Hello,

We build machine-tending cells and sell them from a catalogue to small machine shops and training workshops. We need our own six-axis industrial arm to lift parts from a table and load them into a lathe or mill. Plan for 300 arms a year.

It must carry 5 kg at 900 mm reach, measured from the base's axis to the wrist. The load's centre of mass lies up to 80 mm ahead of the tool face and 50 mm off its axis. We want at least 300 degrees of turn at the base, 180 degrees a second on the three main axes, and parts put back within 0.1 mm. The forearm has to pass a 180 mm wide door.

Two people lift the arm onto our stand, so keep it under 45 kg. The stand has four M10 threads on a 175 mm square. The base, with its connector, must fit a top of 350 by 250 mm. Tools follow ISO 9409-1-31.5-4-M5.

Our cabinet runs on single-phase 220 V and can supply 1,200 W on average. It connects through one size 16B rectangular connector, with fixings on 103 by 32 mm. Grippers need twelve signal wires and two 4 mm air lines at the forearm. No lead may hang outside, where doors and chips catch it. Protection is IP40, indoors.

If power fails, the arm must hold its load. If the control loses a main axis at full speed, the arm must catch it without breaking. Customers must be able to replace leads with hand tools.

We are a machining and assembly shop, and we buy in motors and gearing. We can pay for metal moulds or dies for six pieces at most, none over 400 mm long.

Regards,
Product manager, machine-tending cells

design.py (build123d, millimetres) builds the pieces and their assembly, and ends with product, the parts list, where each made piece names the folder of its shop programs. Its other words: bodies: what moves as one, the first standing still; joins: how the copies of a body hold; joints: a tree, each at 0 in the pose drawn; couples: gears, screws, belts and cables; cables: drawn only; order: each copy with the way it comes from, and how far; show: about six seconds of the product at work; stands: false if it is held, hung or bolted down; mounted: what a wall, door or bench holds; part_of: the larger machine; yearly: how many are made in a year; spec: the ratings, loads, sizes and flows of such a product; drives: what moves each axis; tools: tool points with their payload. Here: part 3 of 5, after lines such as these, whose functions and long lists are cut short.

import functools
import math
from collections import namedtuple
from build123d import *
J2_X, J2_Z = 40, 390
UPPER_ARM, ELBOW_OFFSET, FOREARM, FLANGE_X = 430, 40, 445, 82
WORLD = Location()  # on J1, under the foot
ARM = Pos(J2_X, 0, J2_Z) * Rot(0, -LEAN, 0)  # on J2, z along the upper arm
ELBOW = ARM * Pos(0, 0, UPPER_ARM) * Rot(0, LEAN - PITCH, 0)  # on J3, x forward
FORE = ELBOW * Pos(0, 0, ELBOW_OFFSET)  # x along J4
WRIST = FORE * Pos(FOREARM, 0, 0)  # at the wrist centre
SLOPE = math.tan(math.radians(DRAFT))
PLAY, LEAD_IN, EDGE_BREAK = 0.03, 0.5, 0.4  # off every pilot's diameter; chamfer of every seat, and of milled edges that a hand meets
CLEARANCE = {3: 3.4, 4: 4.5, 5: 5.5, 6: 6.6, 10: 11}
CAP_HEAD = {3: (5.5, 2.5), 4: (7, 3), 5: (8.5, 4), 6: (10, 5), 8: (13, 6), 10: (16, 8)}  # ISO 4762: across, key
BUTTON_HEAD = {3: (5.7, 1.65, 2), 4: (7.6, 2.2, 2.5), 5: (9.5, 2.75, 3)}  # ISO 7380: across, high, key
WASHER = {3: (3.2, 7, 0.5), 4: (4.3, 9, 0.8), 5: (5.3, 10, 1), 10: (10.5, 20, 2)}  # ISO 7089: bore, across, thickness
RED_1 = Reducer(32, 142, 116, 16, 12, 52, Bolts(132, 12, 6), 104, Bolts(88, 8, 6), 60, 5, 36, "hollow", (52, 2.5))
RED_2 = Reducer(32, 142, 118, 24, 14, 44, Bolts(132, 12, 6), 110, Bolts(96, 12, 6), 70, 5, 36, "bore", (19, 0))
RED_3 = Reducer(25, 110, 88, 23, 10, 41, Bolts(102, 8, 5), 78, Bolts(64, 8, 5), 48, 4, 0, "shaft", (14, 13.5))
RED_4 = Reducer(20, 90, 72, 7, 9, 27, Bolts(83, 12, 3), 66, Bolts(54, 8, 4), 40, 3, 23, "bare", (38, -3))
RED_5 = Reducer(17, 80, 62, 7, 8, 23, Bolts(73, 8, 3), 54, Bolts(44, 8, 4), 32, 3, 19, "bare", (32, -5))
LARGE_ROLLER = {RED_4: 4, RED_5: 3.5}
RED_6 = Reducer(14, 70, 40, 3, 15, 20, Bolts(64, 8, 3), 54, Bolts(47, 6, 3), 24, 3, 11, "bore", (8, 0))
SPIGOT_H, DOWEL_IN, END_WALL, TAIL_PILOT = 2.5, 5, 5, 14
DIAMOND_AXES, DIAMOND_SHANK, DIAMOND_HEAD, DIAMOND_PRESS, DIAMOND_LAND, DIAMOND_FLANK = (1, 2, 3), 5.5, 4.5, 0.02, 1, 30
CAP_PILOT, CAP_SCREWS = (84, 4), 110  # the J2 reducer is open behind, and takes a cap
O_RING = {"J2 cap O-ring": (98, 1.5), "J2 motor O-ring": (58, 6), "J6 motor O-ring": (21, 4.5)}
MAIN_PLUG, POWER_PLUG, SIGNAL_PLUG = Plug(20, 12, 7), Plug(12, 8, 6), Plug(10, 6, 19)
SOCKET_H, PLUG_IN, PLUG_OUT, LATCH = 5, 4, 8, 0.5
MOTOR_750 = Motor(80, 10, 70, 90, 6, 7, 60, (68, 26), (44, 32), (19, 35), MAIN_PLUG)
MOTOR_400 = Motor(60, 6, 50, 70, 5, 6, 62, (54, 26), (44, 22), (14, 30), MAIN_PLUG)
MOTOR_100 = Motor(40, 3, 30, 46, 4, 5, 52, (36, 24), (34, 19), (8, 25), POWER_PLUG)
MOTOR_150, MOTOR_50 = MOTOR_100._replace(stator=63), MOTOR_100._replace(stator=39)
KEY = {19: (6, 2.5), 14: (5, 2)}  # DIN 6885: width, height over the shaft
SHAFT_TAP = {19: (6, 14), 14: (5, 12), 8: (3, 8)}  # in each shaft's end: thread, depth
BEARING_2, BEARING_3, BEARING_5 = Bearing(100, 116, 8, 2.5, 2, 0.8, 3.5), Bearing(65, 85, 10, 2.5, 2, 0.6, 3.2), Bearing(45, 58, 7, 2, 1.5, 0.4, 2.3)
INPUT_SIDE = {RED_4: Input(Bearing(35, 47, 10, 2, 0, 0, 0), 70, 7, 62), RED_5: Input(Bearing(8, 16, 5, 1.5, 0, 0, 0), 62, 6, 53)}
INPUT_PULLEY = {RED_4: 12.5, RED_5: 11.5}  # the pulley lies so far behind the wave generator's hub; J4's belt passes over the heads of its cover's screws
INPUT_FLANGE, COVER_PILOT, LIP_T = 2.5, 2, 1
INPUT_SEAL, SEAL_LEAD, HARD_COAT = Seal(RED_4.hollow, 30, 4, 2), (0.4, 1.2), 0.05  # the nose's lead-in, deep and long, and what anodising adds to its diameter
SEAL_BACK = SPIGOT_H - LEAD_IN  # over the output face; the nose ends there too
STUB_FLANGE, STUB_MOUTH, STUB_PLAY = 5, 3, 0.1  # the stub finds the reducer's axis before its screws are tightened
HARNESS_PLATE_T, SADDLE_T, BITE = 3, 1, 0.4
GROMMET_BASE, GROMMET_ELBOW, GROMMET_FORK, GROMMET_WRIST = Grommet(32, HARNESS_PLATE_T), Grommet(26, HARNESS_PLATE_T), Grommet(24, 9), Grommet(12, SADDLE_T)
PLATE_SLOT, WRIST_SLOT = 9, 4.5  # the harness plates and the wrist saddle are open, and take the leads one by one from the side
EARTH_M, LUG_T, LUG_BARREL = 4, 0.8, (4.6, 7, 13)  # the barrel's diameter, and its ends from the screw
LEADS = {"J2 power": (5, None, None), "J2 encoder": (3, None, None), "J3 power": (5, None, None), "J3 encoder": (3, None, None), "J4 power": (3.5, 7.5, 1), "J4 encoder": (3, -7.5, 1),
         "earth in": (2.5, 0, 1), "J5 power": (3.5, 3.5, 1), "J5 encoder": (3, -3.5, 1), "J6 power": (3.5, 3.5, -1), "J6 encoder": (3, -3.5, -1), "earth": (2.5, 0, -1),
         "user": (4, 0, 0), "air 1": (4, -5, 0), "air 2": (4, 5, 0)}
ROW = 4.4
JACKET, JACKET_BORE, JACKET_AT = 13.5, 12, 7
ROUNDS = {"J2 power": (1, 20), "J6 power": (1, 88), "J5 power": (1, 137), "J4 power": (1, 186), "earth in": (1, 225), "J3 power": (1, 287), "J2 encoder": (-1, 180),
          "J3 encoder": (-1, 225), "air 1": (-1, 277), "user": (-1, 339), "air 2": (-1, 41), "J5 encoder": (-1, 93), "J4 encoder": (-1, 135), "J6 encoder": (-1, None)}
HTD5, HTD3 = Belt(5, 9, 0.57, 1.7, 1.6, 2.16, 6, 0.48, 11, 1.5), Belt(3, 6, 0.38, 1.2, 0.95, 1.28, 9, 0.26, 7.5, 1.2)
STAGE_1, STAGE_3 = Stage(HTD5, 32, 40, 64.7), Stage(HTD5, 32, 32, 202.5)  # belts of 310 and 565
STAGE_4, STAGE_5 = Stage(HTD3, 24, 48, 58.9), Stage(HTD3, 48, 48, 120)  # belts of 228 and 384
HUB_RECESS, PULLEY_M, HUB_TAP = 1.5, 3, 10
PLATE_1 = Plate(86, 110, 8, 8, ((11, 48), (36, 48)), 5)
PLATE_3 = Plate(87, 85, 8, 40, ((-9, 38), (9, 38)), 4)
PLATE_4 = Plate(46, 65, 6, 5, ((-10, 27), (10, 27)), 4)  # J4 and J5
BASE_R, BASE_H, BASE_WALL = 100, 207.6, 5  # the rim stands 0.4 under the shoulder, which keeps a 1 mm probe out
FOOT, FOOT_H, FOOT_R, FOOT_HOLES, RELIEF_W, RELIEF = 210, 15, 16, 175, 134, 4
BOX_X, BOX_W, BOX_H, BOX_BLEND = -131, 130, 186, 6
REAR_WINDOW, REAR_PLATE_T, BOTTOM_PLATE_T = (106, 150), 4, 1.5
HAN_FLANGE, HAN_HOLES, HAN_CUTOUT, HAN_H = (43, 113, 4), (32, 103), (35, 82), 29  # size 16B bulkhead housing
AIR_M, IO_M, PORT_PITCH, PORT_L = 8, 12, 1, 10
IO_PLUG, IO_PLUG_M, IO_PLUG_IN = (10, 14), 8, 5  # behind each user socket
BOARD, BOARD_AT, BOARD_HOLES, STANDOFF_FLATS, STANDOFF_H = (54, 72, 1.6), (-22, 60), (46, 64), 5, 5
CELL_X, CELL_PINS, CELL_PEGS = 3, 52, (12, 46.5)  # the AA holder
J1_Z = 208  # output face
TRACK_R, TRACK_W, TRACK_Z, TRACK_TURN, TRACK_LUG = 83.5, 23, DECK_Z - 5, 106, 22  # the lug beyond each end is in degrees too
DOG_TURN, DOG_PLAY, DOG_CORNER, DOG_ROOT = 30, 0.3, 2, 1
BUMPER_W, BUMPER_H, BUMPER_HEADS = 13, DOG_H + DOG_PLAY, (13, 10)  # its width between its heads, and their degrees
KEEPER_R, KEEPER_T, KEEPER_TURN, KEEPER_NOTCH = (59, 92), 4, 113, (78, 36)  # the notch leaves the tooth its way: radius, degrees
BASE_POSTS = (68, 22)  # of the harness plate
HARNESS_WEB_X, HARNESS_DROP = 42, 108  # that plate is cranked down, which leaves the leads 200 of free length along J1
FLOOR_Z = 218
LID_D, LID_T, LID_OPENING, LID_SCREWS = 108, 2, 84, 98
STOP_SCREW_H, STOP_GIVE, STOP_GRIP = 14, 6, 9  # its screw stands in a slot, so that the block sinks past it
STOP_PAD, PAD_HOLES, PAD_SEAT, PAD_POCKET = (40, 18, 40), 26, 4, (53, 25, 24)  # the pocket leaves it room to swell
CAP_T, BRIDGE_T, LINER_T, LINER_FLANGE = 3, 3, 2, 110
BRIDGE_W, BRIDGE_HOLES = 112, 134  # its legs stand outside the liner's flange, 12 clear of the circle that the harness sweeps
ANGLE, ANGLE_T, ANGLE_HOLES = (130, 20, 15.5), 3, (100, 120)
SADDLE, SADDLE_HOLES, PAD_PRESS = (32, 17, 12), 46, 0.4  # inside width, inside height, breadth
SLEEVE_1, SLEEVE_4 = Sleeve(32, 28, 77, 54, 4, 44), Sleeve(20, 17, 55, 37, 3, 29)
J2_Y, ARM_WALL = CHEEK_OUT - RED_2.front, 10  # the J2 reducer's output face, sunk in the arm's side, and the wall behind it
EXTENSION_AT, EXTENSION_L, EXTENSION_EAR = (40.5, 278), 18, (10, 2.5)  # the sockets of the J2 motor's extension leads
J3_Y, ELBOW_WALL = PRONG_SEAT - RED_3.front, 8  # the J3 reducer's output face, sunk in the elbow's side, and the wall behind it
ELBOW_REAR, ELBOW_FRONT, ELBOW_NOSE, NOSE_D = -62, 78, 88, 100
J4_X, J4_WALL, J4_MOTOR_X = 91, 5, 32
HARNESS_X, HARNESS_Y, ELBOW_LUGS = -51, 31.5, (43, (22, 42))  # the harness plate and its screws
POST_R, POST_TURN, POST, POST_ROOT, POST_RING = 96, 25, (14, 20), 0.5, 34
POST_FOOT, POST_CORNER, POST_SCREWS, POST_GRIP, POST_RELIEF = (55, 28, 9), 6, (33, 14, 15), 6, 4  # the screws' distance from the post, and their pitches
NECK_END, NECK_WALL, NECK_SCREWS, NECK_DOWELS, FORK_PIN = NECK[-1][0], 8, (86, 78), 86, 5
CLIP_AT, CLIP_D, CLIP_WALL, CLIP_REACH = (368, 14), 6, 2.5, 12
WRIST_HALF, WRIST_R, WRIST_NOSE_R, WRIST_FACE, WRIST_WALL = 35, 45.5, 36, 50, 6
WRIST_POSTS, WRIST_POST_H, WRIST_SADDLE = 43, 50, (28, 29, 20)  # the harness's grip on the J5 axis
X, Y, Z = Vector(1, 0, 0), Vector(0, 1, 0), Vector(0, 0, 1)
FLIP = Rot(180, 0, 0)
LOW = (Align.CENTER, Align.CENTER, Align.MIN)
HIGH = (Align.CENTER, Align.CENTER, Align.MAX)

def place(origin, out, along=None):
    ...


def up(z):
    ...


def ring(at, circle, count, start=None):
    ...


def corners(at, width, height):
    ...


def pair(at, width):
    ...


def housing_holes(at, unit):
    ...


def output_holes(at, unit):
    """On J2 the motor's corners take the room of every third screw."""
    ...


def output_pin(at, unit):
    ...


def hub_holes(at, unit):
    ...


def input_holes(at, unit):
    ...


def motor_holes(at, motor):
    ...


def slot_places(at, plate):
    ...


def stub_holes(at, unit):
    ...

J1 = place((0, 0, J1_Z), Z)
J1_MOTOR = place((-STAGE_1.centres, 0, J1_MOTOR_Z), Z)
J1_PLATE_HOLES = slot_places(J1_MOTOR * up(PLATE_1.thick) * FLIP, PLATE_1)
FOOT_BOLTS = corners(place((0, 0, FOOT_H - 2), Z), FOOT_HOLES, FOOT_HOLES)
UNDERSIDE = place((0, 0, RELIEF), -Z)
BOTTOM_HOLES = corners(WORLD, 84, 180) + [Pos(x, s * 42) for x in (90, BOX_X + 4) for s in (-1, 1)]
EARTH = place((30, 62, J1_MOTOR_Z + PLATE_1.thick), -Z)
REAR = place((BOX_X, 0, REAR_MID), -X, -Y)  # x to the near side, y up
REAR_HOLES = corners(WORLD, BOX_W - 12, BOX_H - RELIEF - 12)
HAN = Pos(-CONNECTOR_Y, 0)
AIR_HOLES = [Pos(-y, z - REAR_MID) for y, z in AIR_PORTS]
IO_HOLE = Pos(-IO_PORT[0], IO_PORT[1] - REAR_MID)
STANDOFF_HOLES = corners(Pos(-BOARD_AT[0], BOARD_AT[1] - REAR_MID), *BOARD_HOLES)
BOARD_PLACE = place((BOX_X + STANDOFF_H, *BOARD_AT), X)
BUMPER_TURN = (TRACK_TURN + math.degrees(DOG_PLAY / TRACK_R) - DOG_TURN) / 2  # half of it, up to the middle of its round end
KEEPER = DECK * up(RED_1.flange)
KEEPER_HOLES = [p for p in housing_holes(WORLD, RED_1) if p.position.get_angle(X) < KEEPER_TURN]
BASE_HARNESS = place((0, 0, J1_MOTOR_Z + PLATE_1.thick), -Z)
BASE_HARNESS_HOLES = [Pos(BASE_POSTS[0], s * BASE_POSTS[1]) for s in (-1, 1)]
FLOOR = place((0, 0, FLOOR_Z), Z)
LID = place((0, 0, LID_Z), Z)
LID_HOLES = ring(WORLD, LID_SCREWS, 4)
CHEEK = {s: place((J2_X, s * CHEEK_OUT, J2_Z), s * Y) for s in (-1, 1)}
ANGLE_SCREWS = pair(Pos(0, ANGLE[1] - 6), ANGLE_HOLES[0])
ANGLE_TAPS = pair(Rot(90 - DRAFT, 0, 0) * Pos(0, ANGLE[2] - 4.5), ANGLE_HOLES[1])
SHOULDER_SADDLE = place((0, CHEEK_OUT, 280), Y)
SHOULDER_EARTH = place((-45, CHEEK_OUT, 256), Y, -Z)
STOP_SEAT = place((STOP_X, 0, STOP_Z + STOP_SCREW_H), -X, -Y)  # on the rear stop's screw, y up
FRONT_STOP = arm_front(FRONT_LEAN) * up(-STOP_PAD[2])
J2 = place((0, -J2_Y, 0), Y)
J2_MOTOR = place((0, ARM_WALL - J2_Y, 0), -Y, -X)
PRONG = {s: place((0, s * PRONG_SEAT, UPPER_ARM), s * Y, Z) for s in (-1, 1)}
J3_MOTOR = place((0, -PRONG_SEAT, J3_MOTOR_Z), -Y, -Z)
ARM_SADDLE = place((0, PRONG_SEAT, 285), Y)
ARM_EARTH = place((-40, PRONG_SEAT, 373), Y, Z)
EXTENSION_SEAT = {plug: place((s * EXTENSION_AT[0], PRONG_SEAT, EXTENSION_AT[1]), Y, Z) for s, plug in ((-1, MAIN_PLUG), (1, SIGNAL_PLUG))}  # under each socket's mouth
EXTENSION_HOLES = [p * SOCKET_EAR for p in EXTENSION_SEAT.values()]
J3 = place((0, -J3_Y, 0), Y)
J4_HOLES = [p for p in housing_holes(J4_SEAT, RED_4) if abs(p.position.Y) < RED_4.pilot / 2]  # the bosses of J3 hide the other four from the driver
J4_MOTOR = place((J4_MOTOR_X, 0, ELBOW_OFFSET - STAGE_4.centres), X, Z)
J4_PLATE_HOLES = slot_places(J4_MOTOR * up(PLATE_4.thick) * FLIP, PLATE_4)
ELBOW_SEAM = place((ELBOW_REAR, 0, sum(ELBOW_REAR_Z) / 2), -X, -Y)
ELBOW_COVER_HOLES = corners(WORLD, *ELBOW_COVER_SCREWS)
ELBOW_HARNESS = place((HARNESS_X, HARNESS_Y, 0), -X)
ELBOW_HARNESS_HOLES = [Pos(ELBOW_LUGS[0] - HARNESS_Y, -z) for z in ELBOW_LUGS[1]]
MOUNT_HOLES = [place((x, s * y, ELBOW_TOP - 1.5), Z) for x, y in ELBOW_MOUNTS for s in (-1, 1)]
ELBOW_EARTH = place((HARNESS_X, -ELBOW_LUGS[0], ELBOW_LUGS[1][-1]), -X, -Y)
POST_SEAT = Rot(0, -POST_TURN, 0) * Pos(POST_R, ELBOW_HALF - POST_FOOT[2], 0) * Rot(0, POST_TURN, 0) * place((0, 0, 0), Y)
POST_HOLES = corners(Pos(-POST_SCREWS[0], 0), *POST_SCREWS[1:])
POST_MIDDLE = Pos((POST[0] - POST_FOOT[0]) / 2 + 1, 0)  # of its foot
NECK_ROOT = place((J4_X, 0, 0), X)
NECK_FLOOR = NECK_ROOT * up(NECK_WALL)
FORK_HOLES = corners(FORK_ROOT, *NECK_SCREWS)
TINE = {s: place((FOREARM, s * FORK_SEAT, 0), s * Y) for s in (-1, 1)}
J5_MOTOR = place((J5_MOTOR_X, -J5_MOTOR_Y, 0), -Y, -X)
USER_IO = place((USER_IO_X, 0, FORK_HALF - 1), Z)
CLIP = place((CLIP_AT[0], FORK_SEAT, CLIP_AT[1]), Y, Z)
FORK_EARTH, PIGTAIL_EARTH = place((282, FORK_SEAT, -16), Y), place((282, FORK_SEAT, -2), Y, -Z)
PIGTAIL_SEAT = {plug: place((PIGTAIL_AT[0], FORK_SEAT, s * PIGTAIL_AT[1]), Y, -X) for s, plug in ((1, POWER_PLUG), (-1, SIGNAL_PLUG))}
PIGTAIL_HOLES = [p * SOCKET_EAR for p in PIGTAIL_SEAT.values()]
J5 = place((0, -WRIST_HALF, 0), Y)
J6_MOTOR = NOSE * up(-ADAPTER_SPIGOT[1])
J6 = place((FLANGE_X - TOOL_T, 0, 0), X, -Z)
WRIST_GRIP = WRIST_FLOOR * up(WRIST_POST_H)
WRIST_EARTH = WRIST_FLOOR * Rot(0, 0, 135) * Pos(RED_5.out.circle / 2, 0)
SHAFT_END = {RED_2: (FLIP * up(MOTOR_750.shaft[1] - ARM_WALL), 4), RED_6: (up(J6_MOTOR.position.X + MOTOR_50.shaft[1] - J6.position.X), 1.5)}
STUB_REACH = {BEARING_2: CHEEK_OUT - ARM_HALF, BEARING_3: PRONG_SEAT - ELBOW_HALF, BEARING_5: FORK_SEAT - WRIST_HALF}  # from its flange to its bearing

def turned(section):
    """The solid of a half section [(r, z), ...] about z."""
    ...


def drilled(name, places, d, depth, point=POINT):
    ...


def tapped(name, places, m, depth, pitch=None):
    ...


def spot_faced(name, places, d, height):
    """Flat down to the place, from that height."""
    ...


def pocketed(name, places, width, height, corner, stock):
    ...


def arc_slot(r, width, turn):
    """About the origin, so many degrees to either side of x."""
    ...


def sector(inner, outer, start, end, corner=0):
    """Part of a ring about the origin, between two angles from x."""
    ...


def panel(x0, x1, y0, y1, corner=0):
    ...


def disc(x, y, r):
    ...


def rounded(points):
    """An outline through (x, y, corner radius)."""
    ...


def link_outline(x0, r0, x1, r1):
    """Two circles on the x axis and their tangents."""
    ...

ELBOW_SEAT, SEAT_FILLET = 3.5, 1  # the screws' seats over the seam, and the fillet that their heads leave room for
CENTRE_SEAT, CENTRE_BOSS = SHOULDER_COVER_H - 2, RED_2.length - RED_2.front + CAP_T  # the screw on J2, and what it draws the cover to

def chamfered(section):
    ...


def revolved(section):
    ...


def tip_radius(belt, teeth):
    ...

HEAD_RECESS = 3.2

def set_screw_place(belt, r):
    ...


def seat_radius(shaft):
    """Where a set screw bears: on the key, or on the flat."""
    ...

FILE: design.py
def bumper_outline():
    """It lies along the track's outer wall, and swells inward. Its two heads fill the track: the flat one lies on the dog, the round one in the track's end."""
    half, (flat, far) = TRACK_W / 2 - DOG_PLAY, BUMPER_HEADS
    room = 2 * half - BUMPER_W
    with BuildSketch() as outline:
        add([sector(TRACK_R - half, TRACK_R + half, -BUMPER_TURN, BUMPER_TURN), Rot(0, 0, BUMPER_TURN) * disc(TRACK_R, 0, half)])
        fillet(outline.vertices().sort_by(Axis.Y)[:2], DOG_CORNER)
        add(Rot(0, 0, (flat - far) / 2) * arc_slot(TRACK_R - half, 2 * room, BUMPER_TURN - (flat + far) / 2), mode=Mode.SUBTRACT)
        horns = [X.rotate(Axis.Z, a) * (TRACK_R - half) for a in (flat - BUMPER_TURN, BUMPER_TURN - far)]
        fillet(outline.vertices().filter_by(lambda v: Vector(v).length < TRACK_R - half + 0.1 and any(abs((Vector(v) - p).length - room) < 0.01 for p in horns)), 1)
    return outline.sketch


def make_j1_stop_bumper():
    with BuildPart() as bumper:
        extrude(bumper_outline(), BUMPER_H, dir=Z)
    return bumper.part


def make_j3_stop():
    length, width, thick = POST_FOOT
    with BuildPart() as stop:
        extrude(POST_MIDDLE * panel(-length / 2, length / 2, -width / 2, width / 2, POST_CORNER), thick)
        with Locations(up(thick)):
            Cylinder(POST[0] / 2, POST[1], align=LOW)
        fillet(stop.faces().filter_by(Plane.XY).group_by(Axis.Z)[1][0].inner_wires()[0].edges(), POST_ROOT)
        spot_faced("screw heads", [p * up(POST_GRIP) for p in POST_HOLES], 10, thick - POST_GRIP)
        drilled("screws", [p * up(POST_GRIP) for p in POST_HOLES], CLEARANCE[5], POST_GRIP + 0.5)
        pocketed("room for the neck", [Pos(ELBOW_NOSE - POST_SEAT.position.X + 11, 0, POST_RELIEF) * FLIP], 21, width + 12, 5.5, POST_RELIEF)
    return stop.part


# ================================================================ sheet pieces
def holes(places, d):
    with Locations(*places):
        Circle(d / 2, mode=Mode.SUBTRACT)


def make_connector_plate():
    top = up(REAR_PLATE_T)
    with BuildPart() as plate:
        with BuildSketch():
            RectangleRounded(BOX_W, BOX_H - RELIEF, 4)
            with Locations(HAN):
                RectangleRounded(*HAN_CUTOUT, 2, mode=Mode.SUBTRACT)
            holes(REAR_HOLES, CLEARANCE[4])
            holes(AIR_HOLES, AIR_M + 0.4)
            holes([IO_HOLE], IO_M + 0.4)
        extrude(amount=REAR_PLATE_T)
        tapped("main connector", corners(top * HAN, *HAN_HOLES), 4, REAR_PLATE_T + 2)
        tapped("standoffs", [top * p for p in STANDOFF_HOLES], 3, REAR_PLATE_T + 2)
    return plate.part


def make_bottom_plate():
    half, reach = RELIEF_W / 2 - 1, FOOT / 2 - 2.5
    with BuildPart() as plate:
        with BuildSketch():
            add([panel(BOX_X, 0, -BOX_W / 2, BOX_W / 2, 3), panel(-reach, reach, -half, half, 3), panel(-half, half, -reach, reach, 3)])
            Circle(reach - 0.5)
            holes(BOTTOM_HOLES, CLEARANCE[4])
        extrude(amount=BOTTOM_PLATE_T)
    return plate.part


def make_shoulder_lid():
    with BuildPart() as lid:
        with BuildSketch():
            Circle(LID_D / 2)
            holes(LID_HOLES, CLEARANCE[3])
        extrude(amount=LID_T)
    return lid.part


def base_harness_outline(stretch=0.0):
    """Seen along J1. In the flat, the end with the screws lies further out by stretch."""
    x, y, r = BASE_POSTS[0] + stretch, BASE_POSTS[1], GROMMET_BASE.hole / 2 + 3
    with BuildSketch() as outline:
        add([panel(-r, x, -r, r, 15), panel(x - 7, x + 7, -y - 7, y + 7, 5)])
        holes([WORLD], GROMMET_BASE.hole)
        add(panel(-2 * r, 0, -PLATE_SLOT / 2, PLATE_SLOT / 2), mode=Mode.SUBTRACT)
        holes([Pos(stretch, 0) * p for p in BASE_HARNESS_HOLES], CLEARANCE[4])
    return outline.sketch


def make_base_harness_plate():
    """A Z that hangs from the posts, and holds the grommet on the J1 axis, close over the bottom plate."""
    head, foot = HARNESS_PLATE_T / 2, HARNESS_DROP + HARNESS_PLATE_T / 2
    with BuildPart() as plate:
        bent_strip([(-BASE_R, foot), (HARNESS_WEB_X, foot), (HARNESS_WEB_X, head), (BASE_R, head)], HARNESS_PLATE_T, BASE_R, Plane.XZ)
        extrude(base_harness_outline(), HARNESS_DROP + HARNESS_PLATE_T, mode=Mode.INTERSECT)
    return plate.part


def make_elbow_harness_plate():
    x, y, r = ELBOW_LUGS[0] - HARNESS_Y, ELBOW_LUGS[1][-1], GROMMET_ELBOW.hole / 2 + 4
    with BuildPart() as plate:
        with BuildSketch():
            add([disc(0, 0, r), panel(x - 12, x + 6, -y - 6, 0, 5.9)])
            holes([WORLD], GROMMET_ELBOW.hole)
            add(panel(-PLATE_SLOT / 2, PLATE_SLOT / 2, 0, 2 * r), mode=Mode.SUBTRACT)
            holes(ELBOW_HARNESS_HOLES, CLEARANCE[4])
        extrude(amount=HARNESS_PLATE_T)
    return plate.part


def make_j1_stop_keeper():
    """Lies under eight of the J1 reducer's screws, and is the roof of the track: it holds the dog and the bumpers down."""
    r, turn = KEEPER_NOTCH
    with BuildPart() as keeper:
        with BuildSketch():
            add(sector(*KEEPER_R, -KEEPER_TURN, KEEPER_TURN, 3))
            add(sector(r, BASE_R, -turn, turn, 2), mode=Mode.SUBTRACT)
            holes(KEEPER_HOLES, CLEARANCE[RED_1.bolts.m])
        extrude(amount=KEEPER_T)
    return keeper.part


def make_j4_bearing_retainer():
    bearing, across, _, _ = INPUT_SIDE[RED_4]
    with BuildPart() as retainer:
        with BuildSketch():
            Circle(across / 2)
            holes([WORLD], bearing.od - 2 * bearing.ledge)
            holes(input_holes(WORLD, RED_4), CLEARANCE[3])
        extrude(amount=LIP_T)
    return retainer.part


def bent_strip(line, thick, breadth, plane):
    """A strip along its middle line, bent to an inside radius of one thickness."""
    with BuildSketch() as section:
        with BuildLine():
            FilletPolyline(*line, radius=1.5 * thick)
        trace(line_width=thick)
    extrude(plane * section.sketch, breadth / 2, both=True)


def hat_line(width, height, thick, end, lean=0):
    side, low, high = (width + thick) / 2, thick / 2, height + thick / 2
    return [(-end, low), (-side, low), (lean - side, high), (side - lean, high), (side, low), (end, low)]


SADDLE_LINE = hat_line(*SADDLE[:2], SADDLE_T, SADDLE_HOLES / 2 + 6)
WRIST_SADDLE_LINE = hat_line(*WRIST_SADDLE[:2], SADDLE_T, WRIST_POSTS / 2 + 3.2)
BRIDGE_H, BRIDGE_BREADTH = CENTRE_BOSS - STUB_FLANGE, 16
BRIDGE_LINE = hat_line(BRIDGE_W, BRIDGE_H - BRIDGE_T, BRIDGE_T, BRIDGE_HOLES / 2 + 5.5, lean=6)
ANGLE_KNEE = Vector(ANGLE_T / 2 * (SLOPE + math.hypot(1, SLOPE)), ANGLE_T / 2)
ANGLE_LINE = [(ANGLE[1], ANGLE_T / 2), tuple(ANGLE_KNEE)[:2], (ANGLE_KNEE.X + (ANGLE[2] - ANGLE_T / 2) * SLOPE, ANGLE[2])]


def make_cable_saddle():
    with BuildPart() as saddle:
        bent_strip(SADDLE_LINE, SADDLE_T, SADDLE[2], Plane.XZ)
        with Locations(*pair(WORLD, SADDLE_HOLES)):
            Hole(CLEARANCE[4] / 2, 2 * SADDLE_T)
    return saddle.part


def make_wrist_saddle():
    """Reaches out through the J5 stub, and holds the last grommet on the axis."""
    with BuildPart() as saddle:
        bent_strip(WRIST_SADDLE_LINE, SADDLE_T, WRIST_SADDLE[2], Plane.XZ)
        with Locations(*pair(WORLD, WRIST_POSTS)):
            Hole(CLEARANCE[3] / 2, 2 * SADDLE_T)
        with Locations(up(WRIST_SADDLE[1])):
            Hole(GROMMET_WRIST.hole / 2, 2 * SADDLE_T)
            Box(WRIST_SLOT, WRIST_SADDLE[2], 4 * SADDLE_T, align=(Align.CENTER, Align.MIN, Align.CENTER), mode=Mode.SUBTRACT)
    return saddle.part


def make_cover_bridge():
    with BuildPart() as bridge:
        bent_strip(BRIDGE_LINE, BRIDGE_T, BRIDGE_BREADTH, Plane.XZ)
        drilled("foot screws", pair(up(BRIDGE_T), BRIDGE_HOLES), CLEARANCE[4], BRIDGE_T + 0.5)
        tapped("cover screw", [up(BRIDGE_H)], 3, BRIDGE_T + 2)
    return bridge.part


def make_cover_angle():
    with BuildPart() as angle:
        bent_strip(ANGLE_LINE, ANGLE_T, ANGLE[0], Plane.YZ)
        with Locations(*ANGLE_SCREWS):
            Hole(CLEARANCE[4] / 2, 2 * ANGLE_T)
        tapped("cover screws", ANGLE_TAPS, 3, ANGLE_T + 2)
    return angle.part


def make_junction_board():
    with BuildPart() as board:
        with BuildSketch():
            Rectangle(*BOARD[:2])
            holes(corners(WORLD, *BOARD_HOLES), 3.2)
            holes(corners(Pos(CELL_X, 0), *CELL_PEGS)[::3], 2.6)
        extrude(amount=BOARD[2])
    return board.part


# ================================================================ bought: strain wave reducers
# z = 0 is the output face, and the unit lies below it.
def ring_depth(unit):
    return round(0.45 * unit.length)


def spline_radius(unit):
    return round(1.27 * unit.size, 1)


def roller_section(unit):
    r, z, size = unit.ring / 2 + 0.15, -0.7 * ring_depth(unit), round(LARGE_ROLLER[unit] / math.sqrt(2) if unit in LARGE_ROLLER else unit.ring / 50 + 0.2, 1)
    return [(r - size, z), (r, z - size), (r + size, z), (r, z + size)]


def seal_section(unit):
    r, z = unit.ring / 2, -1 if unit.pilot > unit.ring else -unit.front
    return [(r, z), (r, z - 1.5), (r + 1.6, z - 1.5), (r + 1.6, z)]


def thread_holes(places, m, depth):
    with Locations(*places):
        Cylinder(m / 2, depth, align=HIGH, mode=Mode.SUBTRACT)


def hub_radius(unit):
    return unit.hub[0] / 2 + (4 if unit.feed == "bore" else 0)


def rear_taps(unit):
    return ring(FLIP * up(unit.front + unit.flange), unit.bolts.circle, unit.bolts.count, 0)


def cap_taps(unit):
    return ring(FLIP * up(unit.length), CAP_SCREWS, 4)


def input_taps(unit):
    return input_holes(FLIP * up(unit.length), unit)


def journal(unit, play=0.0):
    """On J1 and J3 the wave generator runs in two bearings of its own: this one in the output, and one in the end wall."""
    deep = ring_depth(unit)
    return Solid.make_cylinder(max(unit.hollow / 2 + 3.5, 7) + play, deep / 2 + 1 + play, Plane((0, 0, -deep - 1)))


def reducer_housing(unit):
    """The circular spline, with the outer ring of the output bearing and the end wall."""
    back, end, pilot, bore = -unit.front - unit.flange, -unit.length, (unit.pilot - PLAY) / 2, unit.ring / 2 + 0.3
    teeth, step, wall = spline_radius(unit) + 0.1, -ring_depth(unit) - 0.5, END_WALL - unit.length - 0.05
    hub = CAP_PILOT[0] / 2 if unit is RED_2 else hub_radius(unit) + (0.5 if unit.feed == "bore" else 0.03)
    end_wall = [(teeth, end, 0.3)] if unit.feed == "bare" else [(hub, end), (hub, wall), (teeth, wall)]
    nose = [(pilot, -1, LEAD_IN), (pilot, -unit.front)] if unit.pilot > unit.ring else []
    tail = [(pilot, back - TAIL_PILOT, 0.4), (teeth + 4, back - TAIL_PILOT), (teeth + 4, end, 0.4)] if back - end > TAIL_PILOT else [(pilot, end, 0.4)]
    with BuildPart() as housing:
        revolved(chamfered([(bore, -1 if nose else -unit.front), *nose, (unit.od / 2, -unit.front, 0.4), (unit.od / 2, back, 0.4), (pilot, back), *tail,
                            *end_wall, (teeth, step), (bore, step)]))
        add([turned(roller_section(unit)), turned(seal_section(unit))], mode=Mode.SUBTRACT)
        thread_holes(housing_holes(up(-unit.front), unit), CLEARANCE[unit.bolts.m], unit.flange)
        if unit is RED_4:
            thread_holes(rear_taps(unit), unit.bolts.m, unit.flange)
        if unit.feed == "bare":
            thread_holes(input_taps(unit), 3, 7)
        if unit is RED_2:
            r = O_RING["J2 cap O-ring"][0] / 2
            add(turned([(r, end), (r + 2, end), (r + 2, end + 1.15), (r, end + 1.15)]), mode=Mode.SUBTRACT)
            thread_holes(cap_taps(unit), 3, 7)
    return housing.part


def reducer_output(unit):
    """The flexspline, with the inner ring of the output bearing."""
    deep, cup, bore, spigot = -ring_depth(unit), spline_radius(unit), unit.hollow / 2, (unit.spigot - PLAY) / 2
    bearing = INPUT_SIDE[RED_5].bearing
    bore = {RED_4: INPUT_SEAL.od / 2 - INPUT_SEAL.ledge, RED_5: bearing.od / 2 - bearing.ledge}.get(unit, bore)
    with BuildPart() as output:
        revolved(chamfered([(bore, SPIGOT_H), (spigot, SPIGOT_H, LEAD_IN), (spigot, 0), (unit.ring / 2, 0, 0.3), (unit.ring / 2, deep), (cup, deep), (cup, END_WALL - unit.length),
                            (cup - 0.8, END_WALL - unit.length), (cup - 0.8, deep), (bore, deep)]))
        add(turned(roller_section(unit)), mode=Mode.SUBTRACT)
        if unit.feed in ("hollow", "shaft"):
            add(journal(unit, 0.03), mode=Mode.SUBTRACT)
        if unit is RED_4:
            seat, floor = INPUT_SEAL.od / 2, SEAL_BACK - INPUT_SEAL.width
            add(turned([(0, floor), (seat, floor), (seat, SEAL_BACK), (seat + LEAD_IN, SPIGOT_H), (0, SPIGOT_H)]), mode=Mode.SUBTRACT)
        if unit is RED_5:
            thread_holes([up(deep) * FLIP], bearing.od, bearing.width)
        thread_holes(output_holes(WORLD, unit), unit.out.m, -deep - 0.5)
        thread_holes(output_pin(WORLD, unit), unit.pin, DOWEL_IN)
    return output.part


def shaft_section(d, play=0.0):
    """A shaft with its key or its flat, toward x."""
    with BuildSketch() as section:
        Circle(d / 2 + play)
        if d in KEY:
            Rectangle(seat_radius(d) + play, KEY[d][0] + 2 * play, align=(Align.MIN, Align.CENTER))
        else:
            with Locations((seat_radius(d) + play, 0)):
                Rectangle(d, d, align=(Align.MIN, Align.CENTER), mode=Mode.SUBTRACT)
    return section.sketch


def reducer_wave(unit):  # the oval wave generator is drawn round, and in one piece with its bearings or its Oldham hub
    front, rear, (hub, out) = -ring_depth(unit) - 0.05, END_WALL - unit.length, unit.hub
    with BuildPart() as wave:
        with Locations(up(rear)):
            Cylinder(spline_radius(unit) - 0.85, front - rear, align=LOW)
        if unit.feed in ("hollow", "shaft"):
            add(journal(unit))
        if unit in (RED_1, RED_4, RED_6):
            revolved(chamfered([(0, rear), (0, -unit.length - out), (hub_radius(unit) - PLAY / 2, -unit.length - out, 0.3), (hub_radius(unit) - PLAY / 2, rear)]))
        if unit.feed in ("hollow", "bare"):
            Cylinder(unit.hollow / 2, 200, mode=Mode.SUBTRACT)
            thread_holes(hub_holes(FLIP * up(unit.length + out), unit), PULLEY_M, HUB_TAP)
        elif unit.feed == "shaft":
            extrude(Plane.XY.offset(rear) * disc(0, 0, hub / 2 - 0.01), -END_WALL - out)
            extrude(Plane.XY.offset(-unit.length - 0.5) * shaft_section(hub, -0.01), 0.5 - out)
        else:
            (end, web), m = SHAFT_END[unit], SHAFT_TAP[hub][0]
            extrude(Plane.XY.offset(front) * disc(0, 0, unit.hollow / 2 - 0.2), 0.5 - front)
            extrude(Plane(end) * shaft_section(hub), -unit.length, mode=Mode.SUBTRACT)
            thread_holes([end * up(web)], CLEARANCE[m], web)
            thread_holes([end * up(web) * FLIP], CAP_HEAD[m][0] + 2, unit.length)
    return wave.part


def reducer_rollers(unit):
    with BuildPart() as rollers:
        revolved(roller_section(unit))
    return rollers.part


def reducer_seal(unit):
    with BuildPart() as seal:
        revolved(seal_section(unit))
    return seal.part


# ================================================================ bought: servo motors
# z = 0 is the flange's face, and the shaft points up. Both sockets look along x.
def socket_place(motor, plug):
    return place((motor.brake[0] / 2 + SOCKET_H, 0, -motor.stator - plug.behind), X)


def plug_outline(plug, play=0.0):
    """Two corners are cut off, so that it goes in one way only."""
    w, h = plug.width / 2 - 1 + play, plug.thick / 2 - 1 + play
    return rounded([(-w, -h, 0), (w, -h, 0), (w, h - 1.5, 0), (w - 1.5, h, 0), (1.5 - w, h, 0), (-w, h - 1.5, 0)])


def rotor_section(motor, play=0.0):
    shaft, drum, end = motor.shaft[0] / 2 - 0.01 + play, motor.frame / 4 + 4 * play, -motor.stator - motor.brake[1] - 8 - play
    front, rear = -motor.flange - 6 + play, 8 - motor.stator - play
    return [(0, 4), (shaft, 4), (shaft, front), (drum, front), (drum, rear), (shaft, rear), (shaft, end), (0, end)]


def motor_stator(motor):
    half, across = motor.frame / 2, motor.circle - CAP_HEAD[motor.m][0] - 1.4
    with BuildPart() as stator:
        extrude(panel(-half, half, -half, half, motor.corner), -motor.flange)
        with BuildSketch(Plane.XY.offset(-motor.flange)):
            Rectangle(motor.frame, motor.frame)
            Rectangle(across, across, rotation=45, mode=Mode.INTERSECT)
        extrude(amount=motor.flange - motor.stator)
        revolved(chamfered([(0, 0), ((motor.pilot - PLAY) / 2, 0), ((motor.pilot - PLAY) / 2, SPIGOT_H, LEAD_IN), (0, SPIGOT_H)]))
        add(turned(rotor_section(motor, 0.05)), mode=Mode.SUBTRACT)
        thread_holes(motor_holes(WORLD, motor), CLEARANCE[motor.m], motor.flange)
    return stator.part


def motor_rotor(motor):
    d, length = motor.shaft
    with BuildPart() as rotor:
        revolved(rotor_section(motor))
        extrude(Plane.XY.offset(4) * shaft_section(d, -0.01), length - 4)
        thread_holes([up(length)], *SHAFT_TAP[d])
    return rotor.part


def socket(place, plug, depth):
    """A shroud with the barb for the plug's latch."""
    at, edge, half = Plane(place), plug.width / 2 + 0.5, plug.thick / 2 + 0.5
    extrude(at * panel(-edge, edge, -half, half), -depth)
    extrude(at * plug_outline(plug, 0.02), -PLUG_IN, mode=Mode.SUBTRACT)
    extrude(at * Plane.XZ.location * rounded([(edge, -0.4, 0), (edge, -2, 0), (edge + LATCH, -2, 0), (edge + LATCH, -1.5, 0)]), 1.5, both=True)


def motor_brake(motor):
    with BuildPart() as brake:
        with Locations(up(-motor.stator)):
            Cylinder(motor.brake[0] / 2, motor.brake[1], align=HIGH)
        for plug in (motor.plug, SIGNAL_PLUG):
            socket(socket_place(motor, plug), plug, SOCKET_H + 3)
        add(turned(rotor_section(motor, 0.05)), mode=Mode.SUBTRACT)
    return brake.part


def extension_mouth(plug):
    """In the socket's own frame, whose foot lies on z = 0."""
    return place((0, 0, plug.width / 2 + 3), X, Z)


def extension_socket(plug):
    (ear, thick), half = EXTENSION_EAR, plug.thick / 2 + 0.5
    with BuildPart() as piece:
        socket(extension_mouth(plug), plug, EXTENSION_L)
        extrude(panel(-EXTENSION_L, 0, -half, half), thick)
        extrude(panel(-EXTENSION_L - ear, -3, -3.5, 3.5, 2), thick)
        thread_holes([Pos(-EXTENSION_L - ear / 2, 0, thick)], CLEARANCE[3], thick)
    return piece.part


def motor_encoder(motor):
    top = -motor.stator - motor.brake[1]
    with BuildPart() as encoder:
        revolved(chamfered([(0, top), (0, top - motor.encoder[1]), (motor.encoder[0] / 2, top - motor.encoder[1], 2), (motor.encoder[0] / 2, top)]))
        add(turned(rotor_section(motor, 0.05)), mode=Mode.SUBTRACT)
    return encoder.part


def motor_plug(plug):
    with BuildPart() as piece:
        extrude(plug_outline(plug), -PLUG_IN)
        extrude(panel(-plug.width / 2, plug.width / 2, -plug.thick / 2, plug.thick / 2, 1), PLUG_OUT)
        side, hook = plug.width / 2, plug.width / 2 + 0.55
        arm = [(side, PLUG_OUT), (side, PLUG_OUT - 1.5), (hook + LATCH, PLUG_OUT - 1.5), (hook + LATCH, -2.05), (hook, -2.05), (hook, -2.5), (hook + LATCH, -3.5), (hook + LATCH + 0.8, -3.5), (hook + LATCH + 0.8, PLUG_OUT)]
        extrude(Plane.XZ * rounded([(*p, 0) for p in arm]), 1.5, both=True)
    return piece.part


# ================================================================ bought: standard parts
def bearing_ring(size, outer):
    bore, od = size.bore / 2, size.od / 2
    part = (bore + od) / 2
    with BuildPart() as piece:
        revolved(chamfered([(part + 0.05, 0), (od, 0, 0.3), (od, size.width, 0.3), (part + 0.05, size.width)] if outer else [(bore, 0, 0.3), (part, 0), (part, size.width), (bore, size.width, 0.3)]))
        with Locations(up(size.width / 2)):  # the balls are drawn as one ring
            Torus(part, 0.28 * (od - bore) + 0.05 * outer, mode=Mode.SUBTRACT if outer else Mode.ADD)
    return piece.part


def shaft_seal(size):
    """z = 0 is its back. The lip looks toward the grease, and is drawn into its shaft."""
    lip, od = (size.bore - BITE) / 2, size.od / 2
    with BuildPart() as seal:
        revolved(chamfered([(lip + 1, 0), (od, 0), (od, -size.width, 0.3), (od - 1, -size.width), (od - 1, -1), (lip + 1.8, -1), (lip + 0.8, 0.5 - size.width), (lip, 1 - size.width)]))
    return seal.part


def wave_washer(size):
    """Six waves, drawn 0.2 into the ring that they press."""
    rise = (size.gap + 0.2 - size.strip) / 2
    rims = [Edge.make_spline([Vector(r, 0, rise * (1 + math.cos(math.radians(6 * a)))).rotate(Axis.Z, a) for a in range(0, 360, 10)], periodic=True)
            for r in (size.od / 2 - size.ledge, size.od / 2 - 0.3)]
    with BuildPart() as washer:
        add(Solid.extrude(Face.make_surface_from_curves(*rims), Z * size.strip))
    return washer.part


def timing_belt(stage):  # teeth are drawn on the free spans only
    """From the motor's axis along x."""
    belt = stage.belt
    r0, r1 = tip_radius(belt, stage.motor_teeth), tip_radius(belt, stage.reducer_teeth)
    slant = math.degrees(math.asin((r1 - r0) / stage.centres))
    steps = range(3, int(stage.centres / belt.pitch) - 2)
    with BuildPart() as piece:
        with BuildSketch():
            add(link_outline(0, r0 + belt.back, stage.centres, r1 + belt.back))
            add(link_outline(0, r0, stage.centres, r1), mode=Mode.SUBTRACT)
            with Locations(*[Rot(0, 0, s * slant) * Pos((k + 0.5) * belt.pitch, s * (r0 - belt.depth + belt.groove + 0.1)) for k in steps for s in (-1, 1)]):
                RectangleRounded(belt.groove * 1.85, belt.groove * 2, belt.groove * 0.9)
        extrude(amount=belt.width / 2, both=True)
    return piece.part


def hex_socket(key, top, depth):
    with BuildSketch(Plane.XY.offset(top)) as socket:
        RegularPolygon(key / 2, 6, major_radius=False)
    extrude(socket.sketch, -depth, mode=Mode.SUBTRACT)


@functools.cache
def screw(standard, m, length):
    shank = [(0, -length), (m / 2, -length, 0.1 * m), (m / 2, 0)]
    with BuildPart() as piece:
        if standard == "ISO4762":
            revolved(chamfered(shank + [(CAP_HEAD[m][0] / 2, 0), (CAP_HEAD[m][0] / 2, m, 0.1 * m), (0, m)]))
            hex_socket(CAP_HEAD[m][1], m, 0.55 * m)
        elif standard == "ISO7380":
            d, high, key = BUTTON_HEAD[m]
            revolved(chamfered(shank + [(d / 2, 0), (d / 2, 0.15 * high), (0.45 * d, 0.42 * high), (0.36 * d, 0.75 * high), (0.25 * d, high), (0, high)]))
            hex_socket(key, high, 0.6 * high)
        else:
            revolved(chamfered(shank + [(0, 0)]))
            hex_socket(m / 2, 0, m / 2)
    return piece.part


def dowel(d, length):
    with BuildPart() as pin:
        revolved(chamfered([(0, 0), (d / 2, 0, 0.1 * d), (d / 2, length, 0.1 * d), (0, length)]))
    return pin.part


def diamond_pin(d):
    """Its shank lies under z = 0. Its head is relieved along x, and bears on two narrow lands."""
    shank, head = (d + DIAMOND_PRESS) / 2, (d - PLAY) / 2
    flat = Vector(DIAMOND_LAND / 2, math.sqrt(head ** 2 - DIAMOND_LAND ** 2 / 4)).dot(X.rotate(Axis.Z, DIAMOND_FLANK))
    with BuildPart() as pin:
        revolved(chamfered([(0, -DIAMOND_SHANK), (shank, -DIAMOND_SHANK, 0.1 * d), (shank, 0), (head, 0), (head, DIAMOND_HEAD, LEAD_IN), (0, DIAMOND_HEAD)]))
        with BuildSketch() as relief:
            with Locations(*[Rot(0, 0, side + s * DIAMOND_FLANK) * Pos(flat, 0) for side in (0, 180) for s in (-1, 1)]):
                Rectangle(d / 2, 1.2 * d, align=(Align.MIN, Align.CENTER))
        extrude(relief.sketch, DIAMOND_HEAD, mode=Mode.SUBTRACT)
    return pin.part


def tube(bore, od, length):
    with BuildPart() as piece:
        Cylinder(od / 2, length, align=LOW)
        Cylinder(bore / 2, length, align=LOW, mode=Mode.SUBTRACT)
    return piece.part


def buffer_ring():
    """The chamfers of its bore clear the post's root."""
    bore, od, chamfer = (POST[0] - BITE) / 2, POST_RING / 2, POST_ROOT + BITE / 2
    with BuildPart() as piece:
        revolved(chamfered([(bore, 0, chamfer), (od, 0), (od, POST[1]), (bore, POST[1], chamfer)]))
    return piece.part


def thin_nut(m, flats):
    with BuildPart() as nut:
        with BuildSketch():
            RegularPolygon(flats / 2, 6, major_radius=False, rotation=30)
            Circle(m / 2, mode=Mode.SUBTRACT)
        extrude(amount=m / 2)
    return nut.part


def o_ring(name):
    bore, cord = O_RING[name]
    with BuildPart() as piece:
        Torus((bore + cord) / 2, cord / 2)
    return piece.part


def bore_plug():
    with BuildPart() as piece:
        Cylinder(RED_6.hollow / 2 + 0.2, SPIGOT_H, align=LOW)
    return piece.part


def lead_place(name, in_rounds):
    """Across the bundle, and over it."""
    d, across, row = LEADS[name]
    if not in_rounds or name not in ROUNDS:
        return across, row * ROW
    side, angle = ROUNDS[name]
    spoke = Vector() if angle is None else X.rotate(Axis.Z, angle) * (JACKET_BORE - d) / 2
    return side * JACKET_AT + spoke.X, spoke.Y


def lead_holes(names, sense=1, in_rounds=False):
    """The holes of those leads, as one sees them looking against the bundle's way, or along it if sense is -1."""
    with BuildSketch() as section:
        for name in names:
            across, over = lead_place(name, in_rounds)
            with Locations((across, sense * over)):
                Circle((LEADS[name][0] - BITE) / 2)
    return section.sketch


def grommet(size, hole):
    """Its flange lies on z = wall, and its lip catches behind z = 0."""
    r = size.hole / 2
    with BuildPart() as piece:
        revolved([(0, -2), (r - 0.5, -2), (r + 0.7, -0.5), (r + 0.7, 0), (r, 0), (r, size.wall), (r + 2, size.wall), (r + 2, size.wall + 2), (0, size.wall + 2)])
        extrude(hole, size.wall + 2, both=True, mode=Mode.SUBTRACT)
    return piece.part


def saddle_pad():
    """A split block along z, which its saddle squeezes round the two jackets and an earth wire; its lips cover the saddle's edges."""
    width, height, breadth = SADDLE
    with BuildPart() as pad:
        extrude(panel(-width / 2, width / 2, -height / 2 - PAD_PRESS, height / 2, SADDLE_T), breadth / 2, both=True)
        for s in (-1, 1):
            extrude(Plane.XY.offset(s * breadth / 2) * panel(-width / 2 - 1.5, width / 2 + 1.5, -height / 2 - 1.5, height / 2, 2), 2, dir=s * Z)
        extrude(lead_holes(["earth"]), breadth, both=True, mode=Mode.SUBTRACT)
        with Locations(*pair(WORLD, 2 * JACKET_AT)):
            Cylinder((JACKET - BITE) / 2, 2 * breadth, mode=Mode.SUBTRACT)
    return pad.part

def port(m, head, mouth, back=4.1):
    """A panel fitting: thread toward -z, its mouth outside."""
    with BuildPart() as piece:
        revolved(chamfered([(back / 2, -PORT_L), (m / 2, -PORT_L, 0.5), (m / 2, 0), (head / 2, 0), (head / 2, 2, 0.5), (mouth / 2 + 1.5, 2), (mouth / 2 + 1.5, 3.5, 0.4), (mouth / 2, 3.5), (mouth / 2, -4), (back / 2, -4)]))
    return piece.part


def user_plug():
    d, length = IO_PLUG
    with BuildPart() as piece:
        revolved(chamfered([(0, -IO_PLUG_IN), (IO_PLUG_M / 2, -IO_PLUG_IN, 0.5), (IO_PLUG_M / 2, 0), (d / 2, 0), (d / 2, length, 2), (0, length)]))
    return piece.part


def han_pivots():
    return [place((s * 20, j * 32, 14), s * X) for s in (-1, 1) for j in (-1, 1)]


def han_housing():
    width, length, thick = HAN_FLANGE
    with BuildPart() as housing:
        extrude(panel(-width / 2, width / 2, -length / 2, length / 2, 4), thick)
        extrude(panel(-20, 20, -46.5, 46.5, 4), HAN_H - 3)
        with Locations(*han_pivots()):
            Cylinder(3, 3.5, align=LOW)
        extrude(panel(-17, 17, -41, 41, 2), HAN_H, mode=Mode.SUBTRACT)
        thread_holes(corners(up(thick), *HAN_HOLES), CLEARANCE[4], thick)
    return housing.part


def han_seal():
    with BuildPart() as seal:
        with BuildSketch(Plane.XY.offset(HAN_H - 3)):
            RectangleRounded(40, 93, 4)
            RectangleRounded(34, 82, 2, mode=Mode.SUBTRACT)
        extrude(amount=3)
    return seal.part


def han_insert():
    with BuildPart() as insert:
        extrude(panel(-17, 17, -41, 41, 2), HAN_H - 4)
        extrude(panel(-16, 16, -32, 32, 2), HAN_H + 13)
        with Locations(up(HAN_H + 13)), GridLocations(4.6, 4.8, 6, 12):
            Box(2.4, 2.4, 12, align=HIGH, mode=Mode.SUBTRACT)
    return insert.part


def han_lever():
    side = rounded([(25, 9, 4), (42, 8, 4), (69, 18, 1), (69, 24, 1), (53, 27, 4), (47, 42, 6), (36, 49, 1), (33, 45, 1), (40, 38, 3), (38, 26, 4), (25, 21, 4)])
    with BuildPart() as lever:
        for s in (-1, 1):
            extrude(Plane.YZ.offset(s * 20.1) * side, 1.3, dir=s * X)
        with Locations((0, 65.5, 21)):
            Box(40.2, 5, 4)
        with Locations(*han_pivots()):
            Cylinder(3, 10, mode=Mode.SUBTRACT)
    return lever.part


def standoff_tap(height):
    return min(height - 0.8, 8)


def standoff(height):
    with BuildPart() as piece:
        with BuildSketch():
            RegularPolygon(STANDOFF_FLATS / 2, 6, major_radius=False, rotation=30)
        extrude(amount=height)
        Cylinder(1.5, REAR_PLATE_T, align=HIGH)
        thread_holes([up(height)], 3, standoff_tap(height))
    return piece.part


def cable_clip():
    r = CLIP_D / 2 + CLIP_WALL
    with BuildPart() as clip:
        extrude(panel(-5, CLIP_REACH, -5, 5), 2)
        with Locations(place((CLIP_REACH, 0, r), Y)):
            Cylinder(r - 0.05, 10)
            Cylinder(CLIP_D / 2, 10, mode=Mode.SUBTRACT)
        Hole(CLEARANCE[4] / 2, 4)
    return clip.part


def earth_lug():
    d, near, far = LUG_BARREL
    with BuildPart() as lug:
        extrude(link_outline(2 - far, 1.5, 0, EARTH_M), LUG_T)
        with Locations(place((-near, 0, d / 2 + 0.1), -X)):
            Cylinder(d / 2, far - near, align=LOW)
        Hole(WASHER[EARTH_M][0] / 2, 2)
    return lug.part


# ================================================================ where everything stands
def inside(frame, places):
    return [frame * p for p in places]


def raised(places, by):
    return [p * up(by) for p in places]


# the reducers' outputs, on the links that they turn, and their housings, on the links before
OUTPUT = {1: J1, 2: ARM * J2, 3: ELBOW * J3, 4: FORE * NECK_ROOT, 5: WRIST * J5, 6: WRIST * J6}
HOUSING = OUTPUT | {2: place((J2_X, -J2_Y, J2_Z), Y), 3: ARM * up(UPPER_ARM) * place((0, -J3_Y, 0), Y, Z), 4: OUTPUT[4] * Rot(0, 0, 180 / RED_4.bolts.count)}
MOTOR_AT = {1: J1_MOTOR, 2: ARM * J2_MOTOR, 3: ARM * J3_MOTOR, 4: ELBOW * J4_MOTOR, 5: FORE * J5_MOTOR, 6: WRIST * J6_MOTOR}
MOTOR_CASE = MOTOR_AT | {1: J1_MOTOR * Rot(0, 0, 90)}  # J1's sockets look to the left, which keeps its leads off the J1 axis
WAVE = OUTPUT | {2: ARM * place(J2.position, Y, -X), 3: HOUSING[3], 6: WRIST * place(J6.position, X)}
REDUCER = {1: RED_1, 2: RED_2, 3: RED_3, 4: RED_4, 5: RED_5, 6: RED_6}
MOTOR = {1: MOTOR_750, 2: MOTOR_750, 3: MOTOR_400, 4: MOTOR_100, 5: MOTOR_150, 6: MOTOR_50}
STAGE = {1: STAGE_1, 3: STAGE_3, 4: STAGE_4, 5: STAGE_5}
AXES = range(1, 7)
LINKS = ["base", "shoulder", "upper arm", "elbow", "forearm", "wrist", "flange"]
MOTOR_LINK = {1: "base", 2: "upper arm", 3: "upper arm", 4: "elbow", 5: "forearm", 6: "wrist"}
SUPPORT = {2: CHEEK[1], 3: ARM * PRONG[1], 5: FORE * TINE[1]}
BEARING = {2: BEARING_2, 3: BEARING_3, 5: BEARING_5}


def hub_place(j):
    return WAVE[j] * up(-REDUCER[j].length - REDUCER[j].hub[1]) * FLIP


def reducer_pulley_place(j):
    unit = REDUCER[j]
    if unit.feed == "bare":
        return hub_place(j) * up(INPUT_PULLEY[unit])
    return hub_place(j) * {"shaft": FLIP, "hollow": up(-HUB_RECESS)}[unit.feed]


def input_cover_place(j):
    return HOUSING[j] * FLIP * up(REDUCER[j].length)


def input_bearing_places(j):
    return [hub_place(j)] if j == 4 else [OUTPUT[j] * up(-ring_depth(REDUCER[j])), input_cover_place(j)]


def belt_place(j):
    belt = STAGE[j].belt
    middle = (MOTOR_AT[j].inverse() * reducer_pulley_place(j) * up(belt.flange + belt.face / 2)).position
    return MOTOR_AT[j] * up(middle.Z) * Rot(0, 0, 0 if middle.X > 0 else 180)


def motor_pulley_place(j):
    """It looks against the reducer's pulley, so that the belt has a flange on either side."""
    belt = STAGE[j].belt
    middle = MOTOR_AT[j] * up((MOTOR_AT[j].inverse() * belt_place(j)).position.Z)
    alike = middle.z_axis.direction.dot(reducer_pulley_place(j).z_axis.direction) > 0
    return middle * (FLIP if alike else WORLD) * up(-belt.flange - belt.face / 2)


def set_screw(pulley, belt, shaft, length):
    return [pulley * set_screw_place(belt, seat_radius(shaft) + length)]


def hub_screws(j):
    belt = STAGE[j].belt
    return hub_holes(reducer_pulley_place(j) * up(belt.flange + belt.face - HEAD_RECESS), REDUCER[j])


def motor_screws(j):
    return motor_holes(MOTOR_AT[j] * FLIP * up(MOTOR[j].flange), MOTOR[j])


def output_screws(j, wall):
    return output_holes(OUTPUT[j] * up(wall), REDUCER[j])


def stub_screws(j):
    return stub_holes(SUPPORT[j] * up(STUB_FLANGE), REDUCER[j])


def bearing_place(j):
    return SUPPORT[j] * FLIP * up(STUB_REACH[BEARING[j]])


def shaft_screw(j):
    end, web = SHAFT_END[REDUCER[j]]
    return [WAVE[j] * end * up(web)]


def plug_place(j, plug):
    return MOTOR_CASE[j] * socket_place(MOTOR[j], plug)


PLATE_FACE = REAR * up(REAR_PLATE_T)
CAP = CHEEK[-1] * up(RED_2.length - RED_2.front)
BRIDGE = CHEEK[1] * up(STUB_FLANGE)
EARTHS = {"Base": EARTH, "Shoulder": SHOULDER_EARTH, "Arm": ARM * ARM_EARTH, "Elbow": ELBOW * ELBOW_EARTH, "Fork": FORE * FORK_EARTH, "Wrist": WRIST * WRIST_EARTH,
          "Pigtail": FORE * PIGTAIL_EARTH}
EARTH_LINK = dict(zip(EARTHS, LINKS[:-1] + ["forearm"]))
EXTENSION = {plug: ARM * seat * extension_mouth(plug) for plug, seat in EXTENSION_SEAT.items()}
PIGTAIL = {plug: FORE * seat * extension_mouth(plug) for plug, seat in PIGTAIL_SEAT.items()}
USER_SOCKETS = [PLATE_FACE * IO_HOLE, FORE * USER_IO]
SADDLES = [SHOULDER_SADDLE, ARM * ARM_SADDLE]
CAP_SCREW, BUTTON, GRUB = "ISO4762", "ISO7380", "ISO4026"
SIDES = {-1: "Right", 1: "Left"}

# name: (body, standard, thread, length, places). Each gets medium thread locker; those that hold plastic have a nylon patch instead,
# and the earth screws a serrated washer.
SCREWS = {
    "Floor bolt": ("base", CAP_SCREW, 10, 25, FOOT_BOLTS),
    "Bottom screw": ("base", BUTTON, 4, 6, inside(UNDERSIDE * up(BOTTOM_PLATE_T), BOTTOM_HOLES)),
    "Connector plate screw": ("base", BUTTON, 4, 10, inside(PLATE_FACE, REAR_HOLES)),
    "Connector screw": ("base", CAP_SCREW, 4, 8, corners(PLATE_FACE * HAN * up(HAN_FLANGE[2]), *HAN_HOLES)),
    "Board screw": ("base", CAP_SCREW, 3, 5, corners(BOARD_PLACE * up(BOARD[2]), *BOARD_HOLES)),
    "Base harness screw": ("base", CAP_SCREW, 4, 10, inside(BASE_HARNESS * up(HARNESS_PLATE_T), BASE_HARNESS_HOLES)),
    "J1 housing screw": ("base", CAP_SCREW, 6, 25, housing_holes(KEEPER, RED_1)[len(KEEPER_HOLES) // 2:-len(KEEPER_HOLES) // 2]),
    "J1 keeper screw": ("base", CAP_SCREW, 6, 25, inside(KEEPER * up(KEEPER_T), KEEPER_HOLES)),
    "J1 motor screw": ("base", CAP_SCREW, 6, 16, motor_screws(1)),
    "J1 plate screw": ("base", CAP_SCREW, 5, 16, raised(J1_PLATE_HOLES, PLATE_1.thick)),
    "J1 set screw": ("J1 rotor", GRUB, 4, 10, set_screw(motor_pulley_place(1), HTD5, MOTOR_750.shaft[0], 10)),
    "J1 hub screw": ("J1 wave", CAP_SCREW, 3, 12, hub_screws(1)),
    "J1 output screw": ("shoulder", CAP_SCREW, 6, 25, output_screws(1, FLOOR_Z - J1_Z)),
    "J1 sleeve screw": ("shoulder", CAP_SCREW, 3, 10, ring(FLOOR * up(SLEEVE_1.thick), SLEEVE_1.circle, 3, 0)),
    "Lid screw": ("shoulder", BUTTON, 3, 6, inside(LID * up(LID_T), LID_HOLES)),
    "Stop screw": ("shoulder", BUTTON, 5, 16, [STOP_SEAT * up(STOP_GRIP)]),
    "Front pad screw": ("shoulder", CAP_SCREW, 3, 10, pair(FRONT_STOP * up(PAD_SEAT), PAD_HOLES)),
    "J2 housing screw": ("shoulder", CAP_SCREW, 6, 25, housing_holes(CHEEK[-1] * up(RED_2.flange), RED_2)),
    "J2 cap screw": ("shoulder", BUTTON, 3, 8, ring(CAP * up(CAP_T), CAP_SCREWS, 4)),
    "J2 stub screw": ("shoulder", CAP_SCREW, 6, 16, stub_screws(2)),
    "Bridge screw": ("shoulder", CAP_SCREW, 4, 16, pair(BRIDGE * up(BRIDGE_T), BRIDGE_HOLES)),
    "Shoulder saddle screw": ("shoulder", BUTTON, 4, 6, pair(SHOULDER_SADDLE * up(SADDLE_T), SADDLE_HOLES)),
    "J2 output screw": ("upper arm", CAP_SCREW, 6, 25, output_screws(2, ARM_WALL)),
    "J2 motor screw": ("upper arm", CAP_SCREW, 6, 16, motor_screws(2)),
    "J2 shaft screw": ("J2 rotor", CAP_SCREW, 6, 16, shaft_screw(2)),
    "J3 housing screw": ("upper arm", CAP_SCREW, 5, 20, housing_holes(ARM * PRONG[-1] * up(RED_3.flange), RED_3)),
    "J3 stub screw": ("upper arm", CAP_SCREW, 5, 12, stub_screws(3)),
    "J3 motor screw": ("upper arm", CAP_SCREW, 5, 12, motor_screws(3)),
    "J3 plate screw": ("upper arm", CAP_SCREW, 4, 16, slot_places(MOTOR_AT[3] * up(PLATE_3.thick), PLATE_3)),
    "J3 set screw": ("J3 rotor", GRUB, 4, 10, set_screw(motor_pulley_place(3), HTD5, MOTOR_400.shaft[0], 10)),
    "J3 input set screw": ("J3 wave", GRUB, 4, 10, set_screw(reducer_pulley_place(3), HTD5, RED_3.hub[0], 10)),
    "Arm saddle screw": ("upper arm", BUTTON, 4, 6, pair(ARM * ARM_SADDLE * up(SADDLE_T), SADDLE_HOLES)),
    "Socket screw": ("upper arm", BUTTON, 3, 8, inside(ARM, raised(EXTENSION_HOLES, EXTENSION_EAR[1]))),
    "J3 output screw": ("elbow", CAP_SCREW, 5, 20, output_screws(3, ELBOW_WALL)),
    "J3 stop screw": ("elbow", BUTTON, 5, 16, inside(ELBOW * POST_SEAT * up(POST_GRIP), POST_HOLES)),
    "J4 housing screw": ("elbow", CAP_SCREW, 3, 12, inside(ELBOW, [p * up(-J4_WALL) * FLIP for p in J4_HOLES])),
    "J4 motor screw": ("elbow", CAP_SCREW, 4, 10, motor_screws(4)),
    "J4 plate screw": ("elbow", CAP_SCREW, 4, 12, inside(ELBOW, raised(J4_PLATE_HOLES, PLATE_4.thick))),
    "J4 set screw": ("J4 rotor", GRUB, 3, 6, set_screw(motor_pulley_place(4), HTD3, MOTOR_100.shaft[0], 6)),
    "J4 hub screw": ("J4 wave", CAP_SCREW, 3, 25, hub_screws(4)),
    "J4 cover screw": ("elbow", BUTTON, 3, 12, input_holes(input_cover_place(4) * up(INPUT_SIDE[RED_4].thick + LIP_T), RED_4)),
    "Elbow harness screw": ("elbow", CAP_SCREW, 4, 10, inside(ELBOW * ELBOW_HARNESS * up(HARNESS_PLATE_T), ELBOW_HARNESS_HOLES)),
    "Elbow cover screw": ("elbow", CAP_SCREW, 4, 12, inside(ELBOW * ELBOW_SEAM * up(ELBOW_SEAT), ELBOW_COVER_HOLES)),
    "Blanking screw": ("elbow", CAP_SCREW, 8, 10, inside(ELBOW, MOUNT_HOLES)),
    "J4 output screw": ("forearm", CAP_SCREW, 4, 16, output_screws(4, NECK_WALL)),
    "J4 sleeve screw": ("forearm", CAP_SCREW, 3, 8, ring(FORE * NECK_FLOOR * up(SLEEVE_4.thick), SLEEVE_4.circle, 3, 0)),
    "Fork screw": ("forearm", CAP_SCREW, 5, 20, inside(FORE, raised(FORK_HOLES, NECK_WALL))),
    "J5 housing screw": ("forearm", CAP_SCREW, 3, 12, housing_holes(FORE * TINE[-1] * up(RED_5.flange), RED_5)),
    "J5 stub screw": ("forearm", CAP_SCREW, 3, 10, stub_screws(5)),
    "J5 motor screw": ("forearm", CAP_SCREW, 4, 10, motor_screws(5)),
    "J5 plate screw": ("forearm", CAP_SCREW, 4, 16, slot_places(MOTOR_AT[5] * up(PLATE_4.thick), PLATE_4)),
    "J5 set screw": ("J5 rotor", GRUB, 3, 16, set_screw(motor_pulley_place(5), HTD3, MOTOR_150.shaft[0], 16)),
    "J5 input set screw": ("J5 wave", GRUB, 3, 16, set_screw(reducer_pulley_place(5), HTD3, MOTOR_150.shaft[0], 16)),
    "J5 hub screw": ("J5 wave", BUTTON, 3, 8, hub_holes(hub_place(5) * up(INPUT_FLANGE), RED_5)),
    "J5 cover screw": ("forearm", CAP_SCREW, 3, 8, input_holes(input_cover_place(5) * up(INPUT_SIDE[RED_5].thick - HEAD_RECESS), RED_5)),
    "J6 socket screw": ("forearm", BUTTON, 3, 8, inside(FORE, raised(PIGTAIL_HOLES, EXTENSION_EAR[1]))),
    "Clip screw": ("forearm", BUTTON, 4, 6, [FORE * CLIP * up(2)]),
    "J5 output screw": ("wrist", CAP_SCREW, 4, 12, output_screws(5, WRIST_WALL)),
    "Wrist saddle screw": ("wrist", BUTTON, 3, 6, pair(WRIST * WRIST_GRIP * up(SADDLE_T), WRIST_POSTS)),
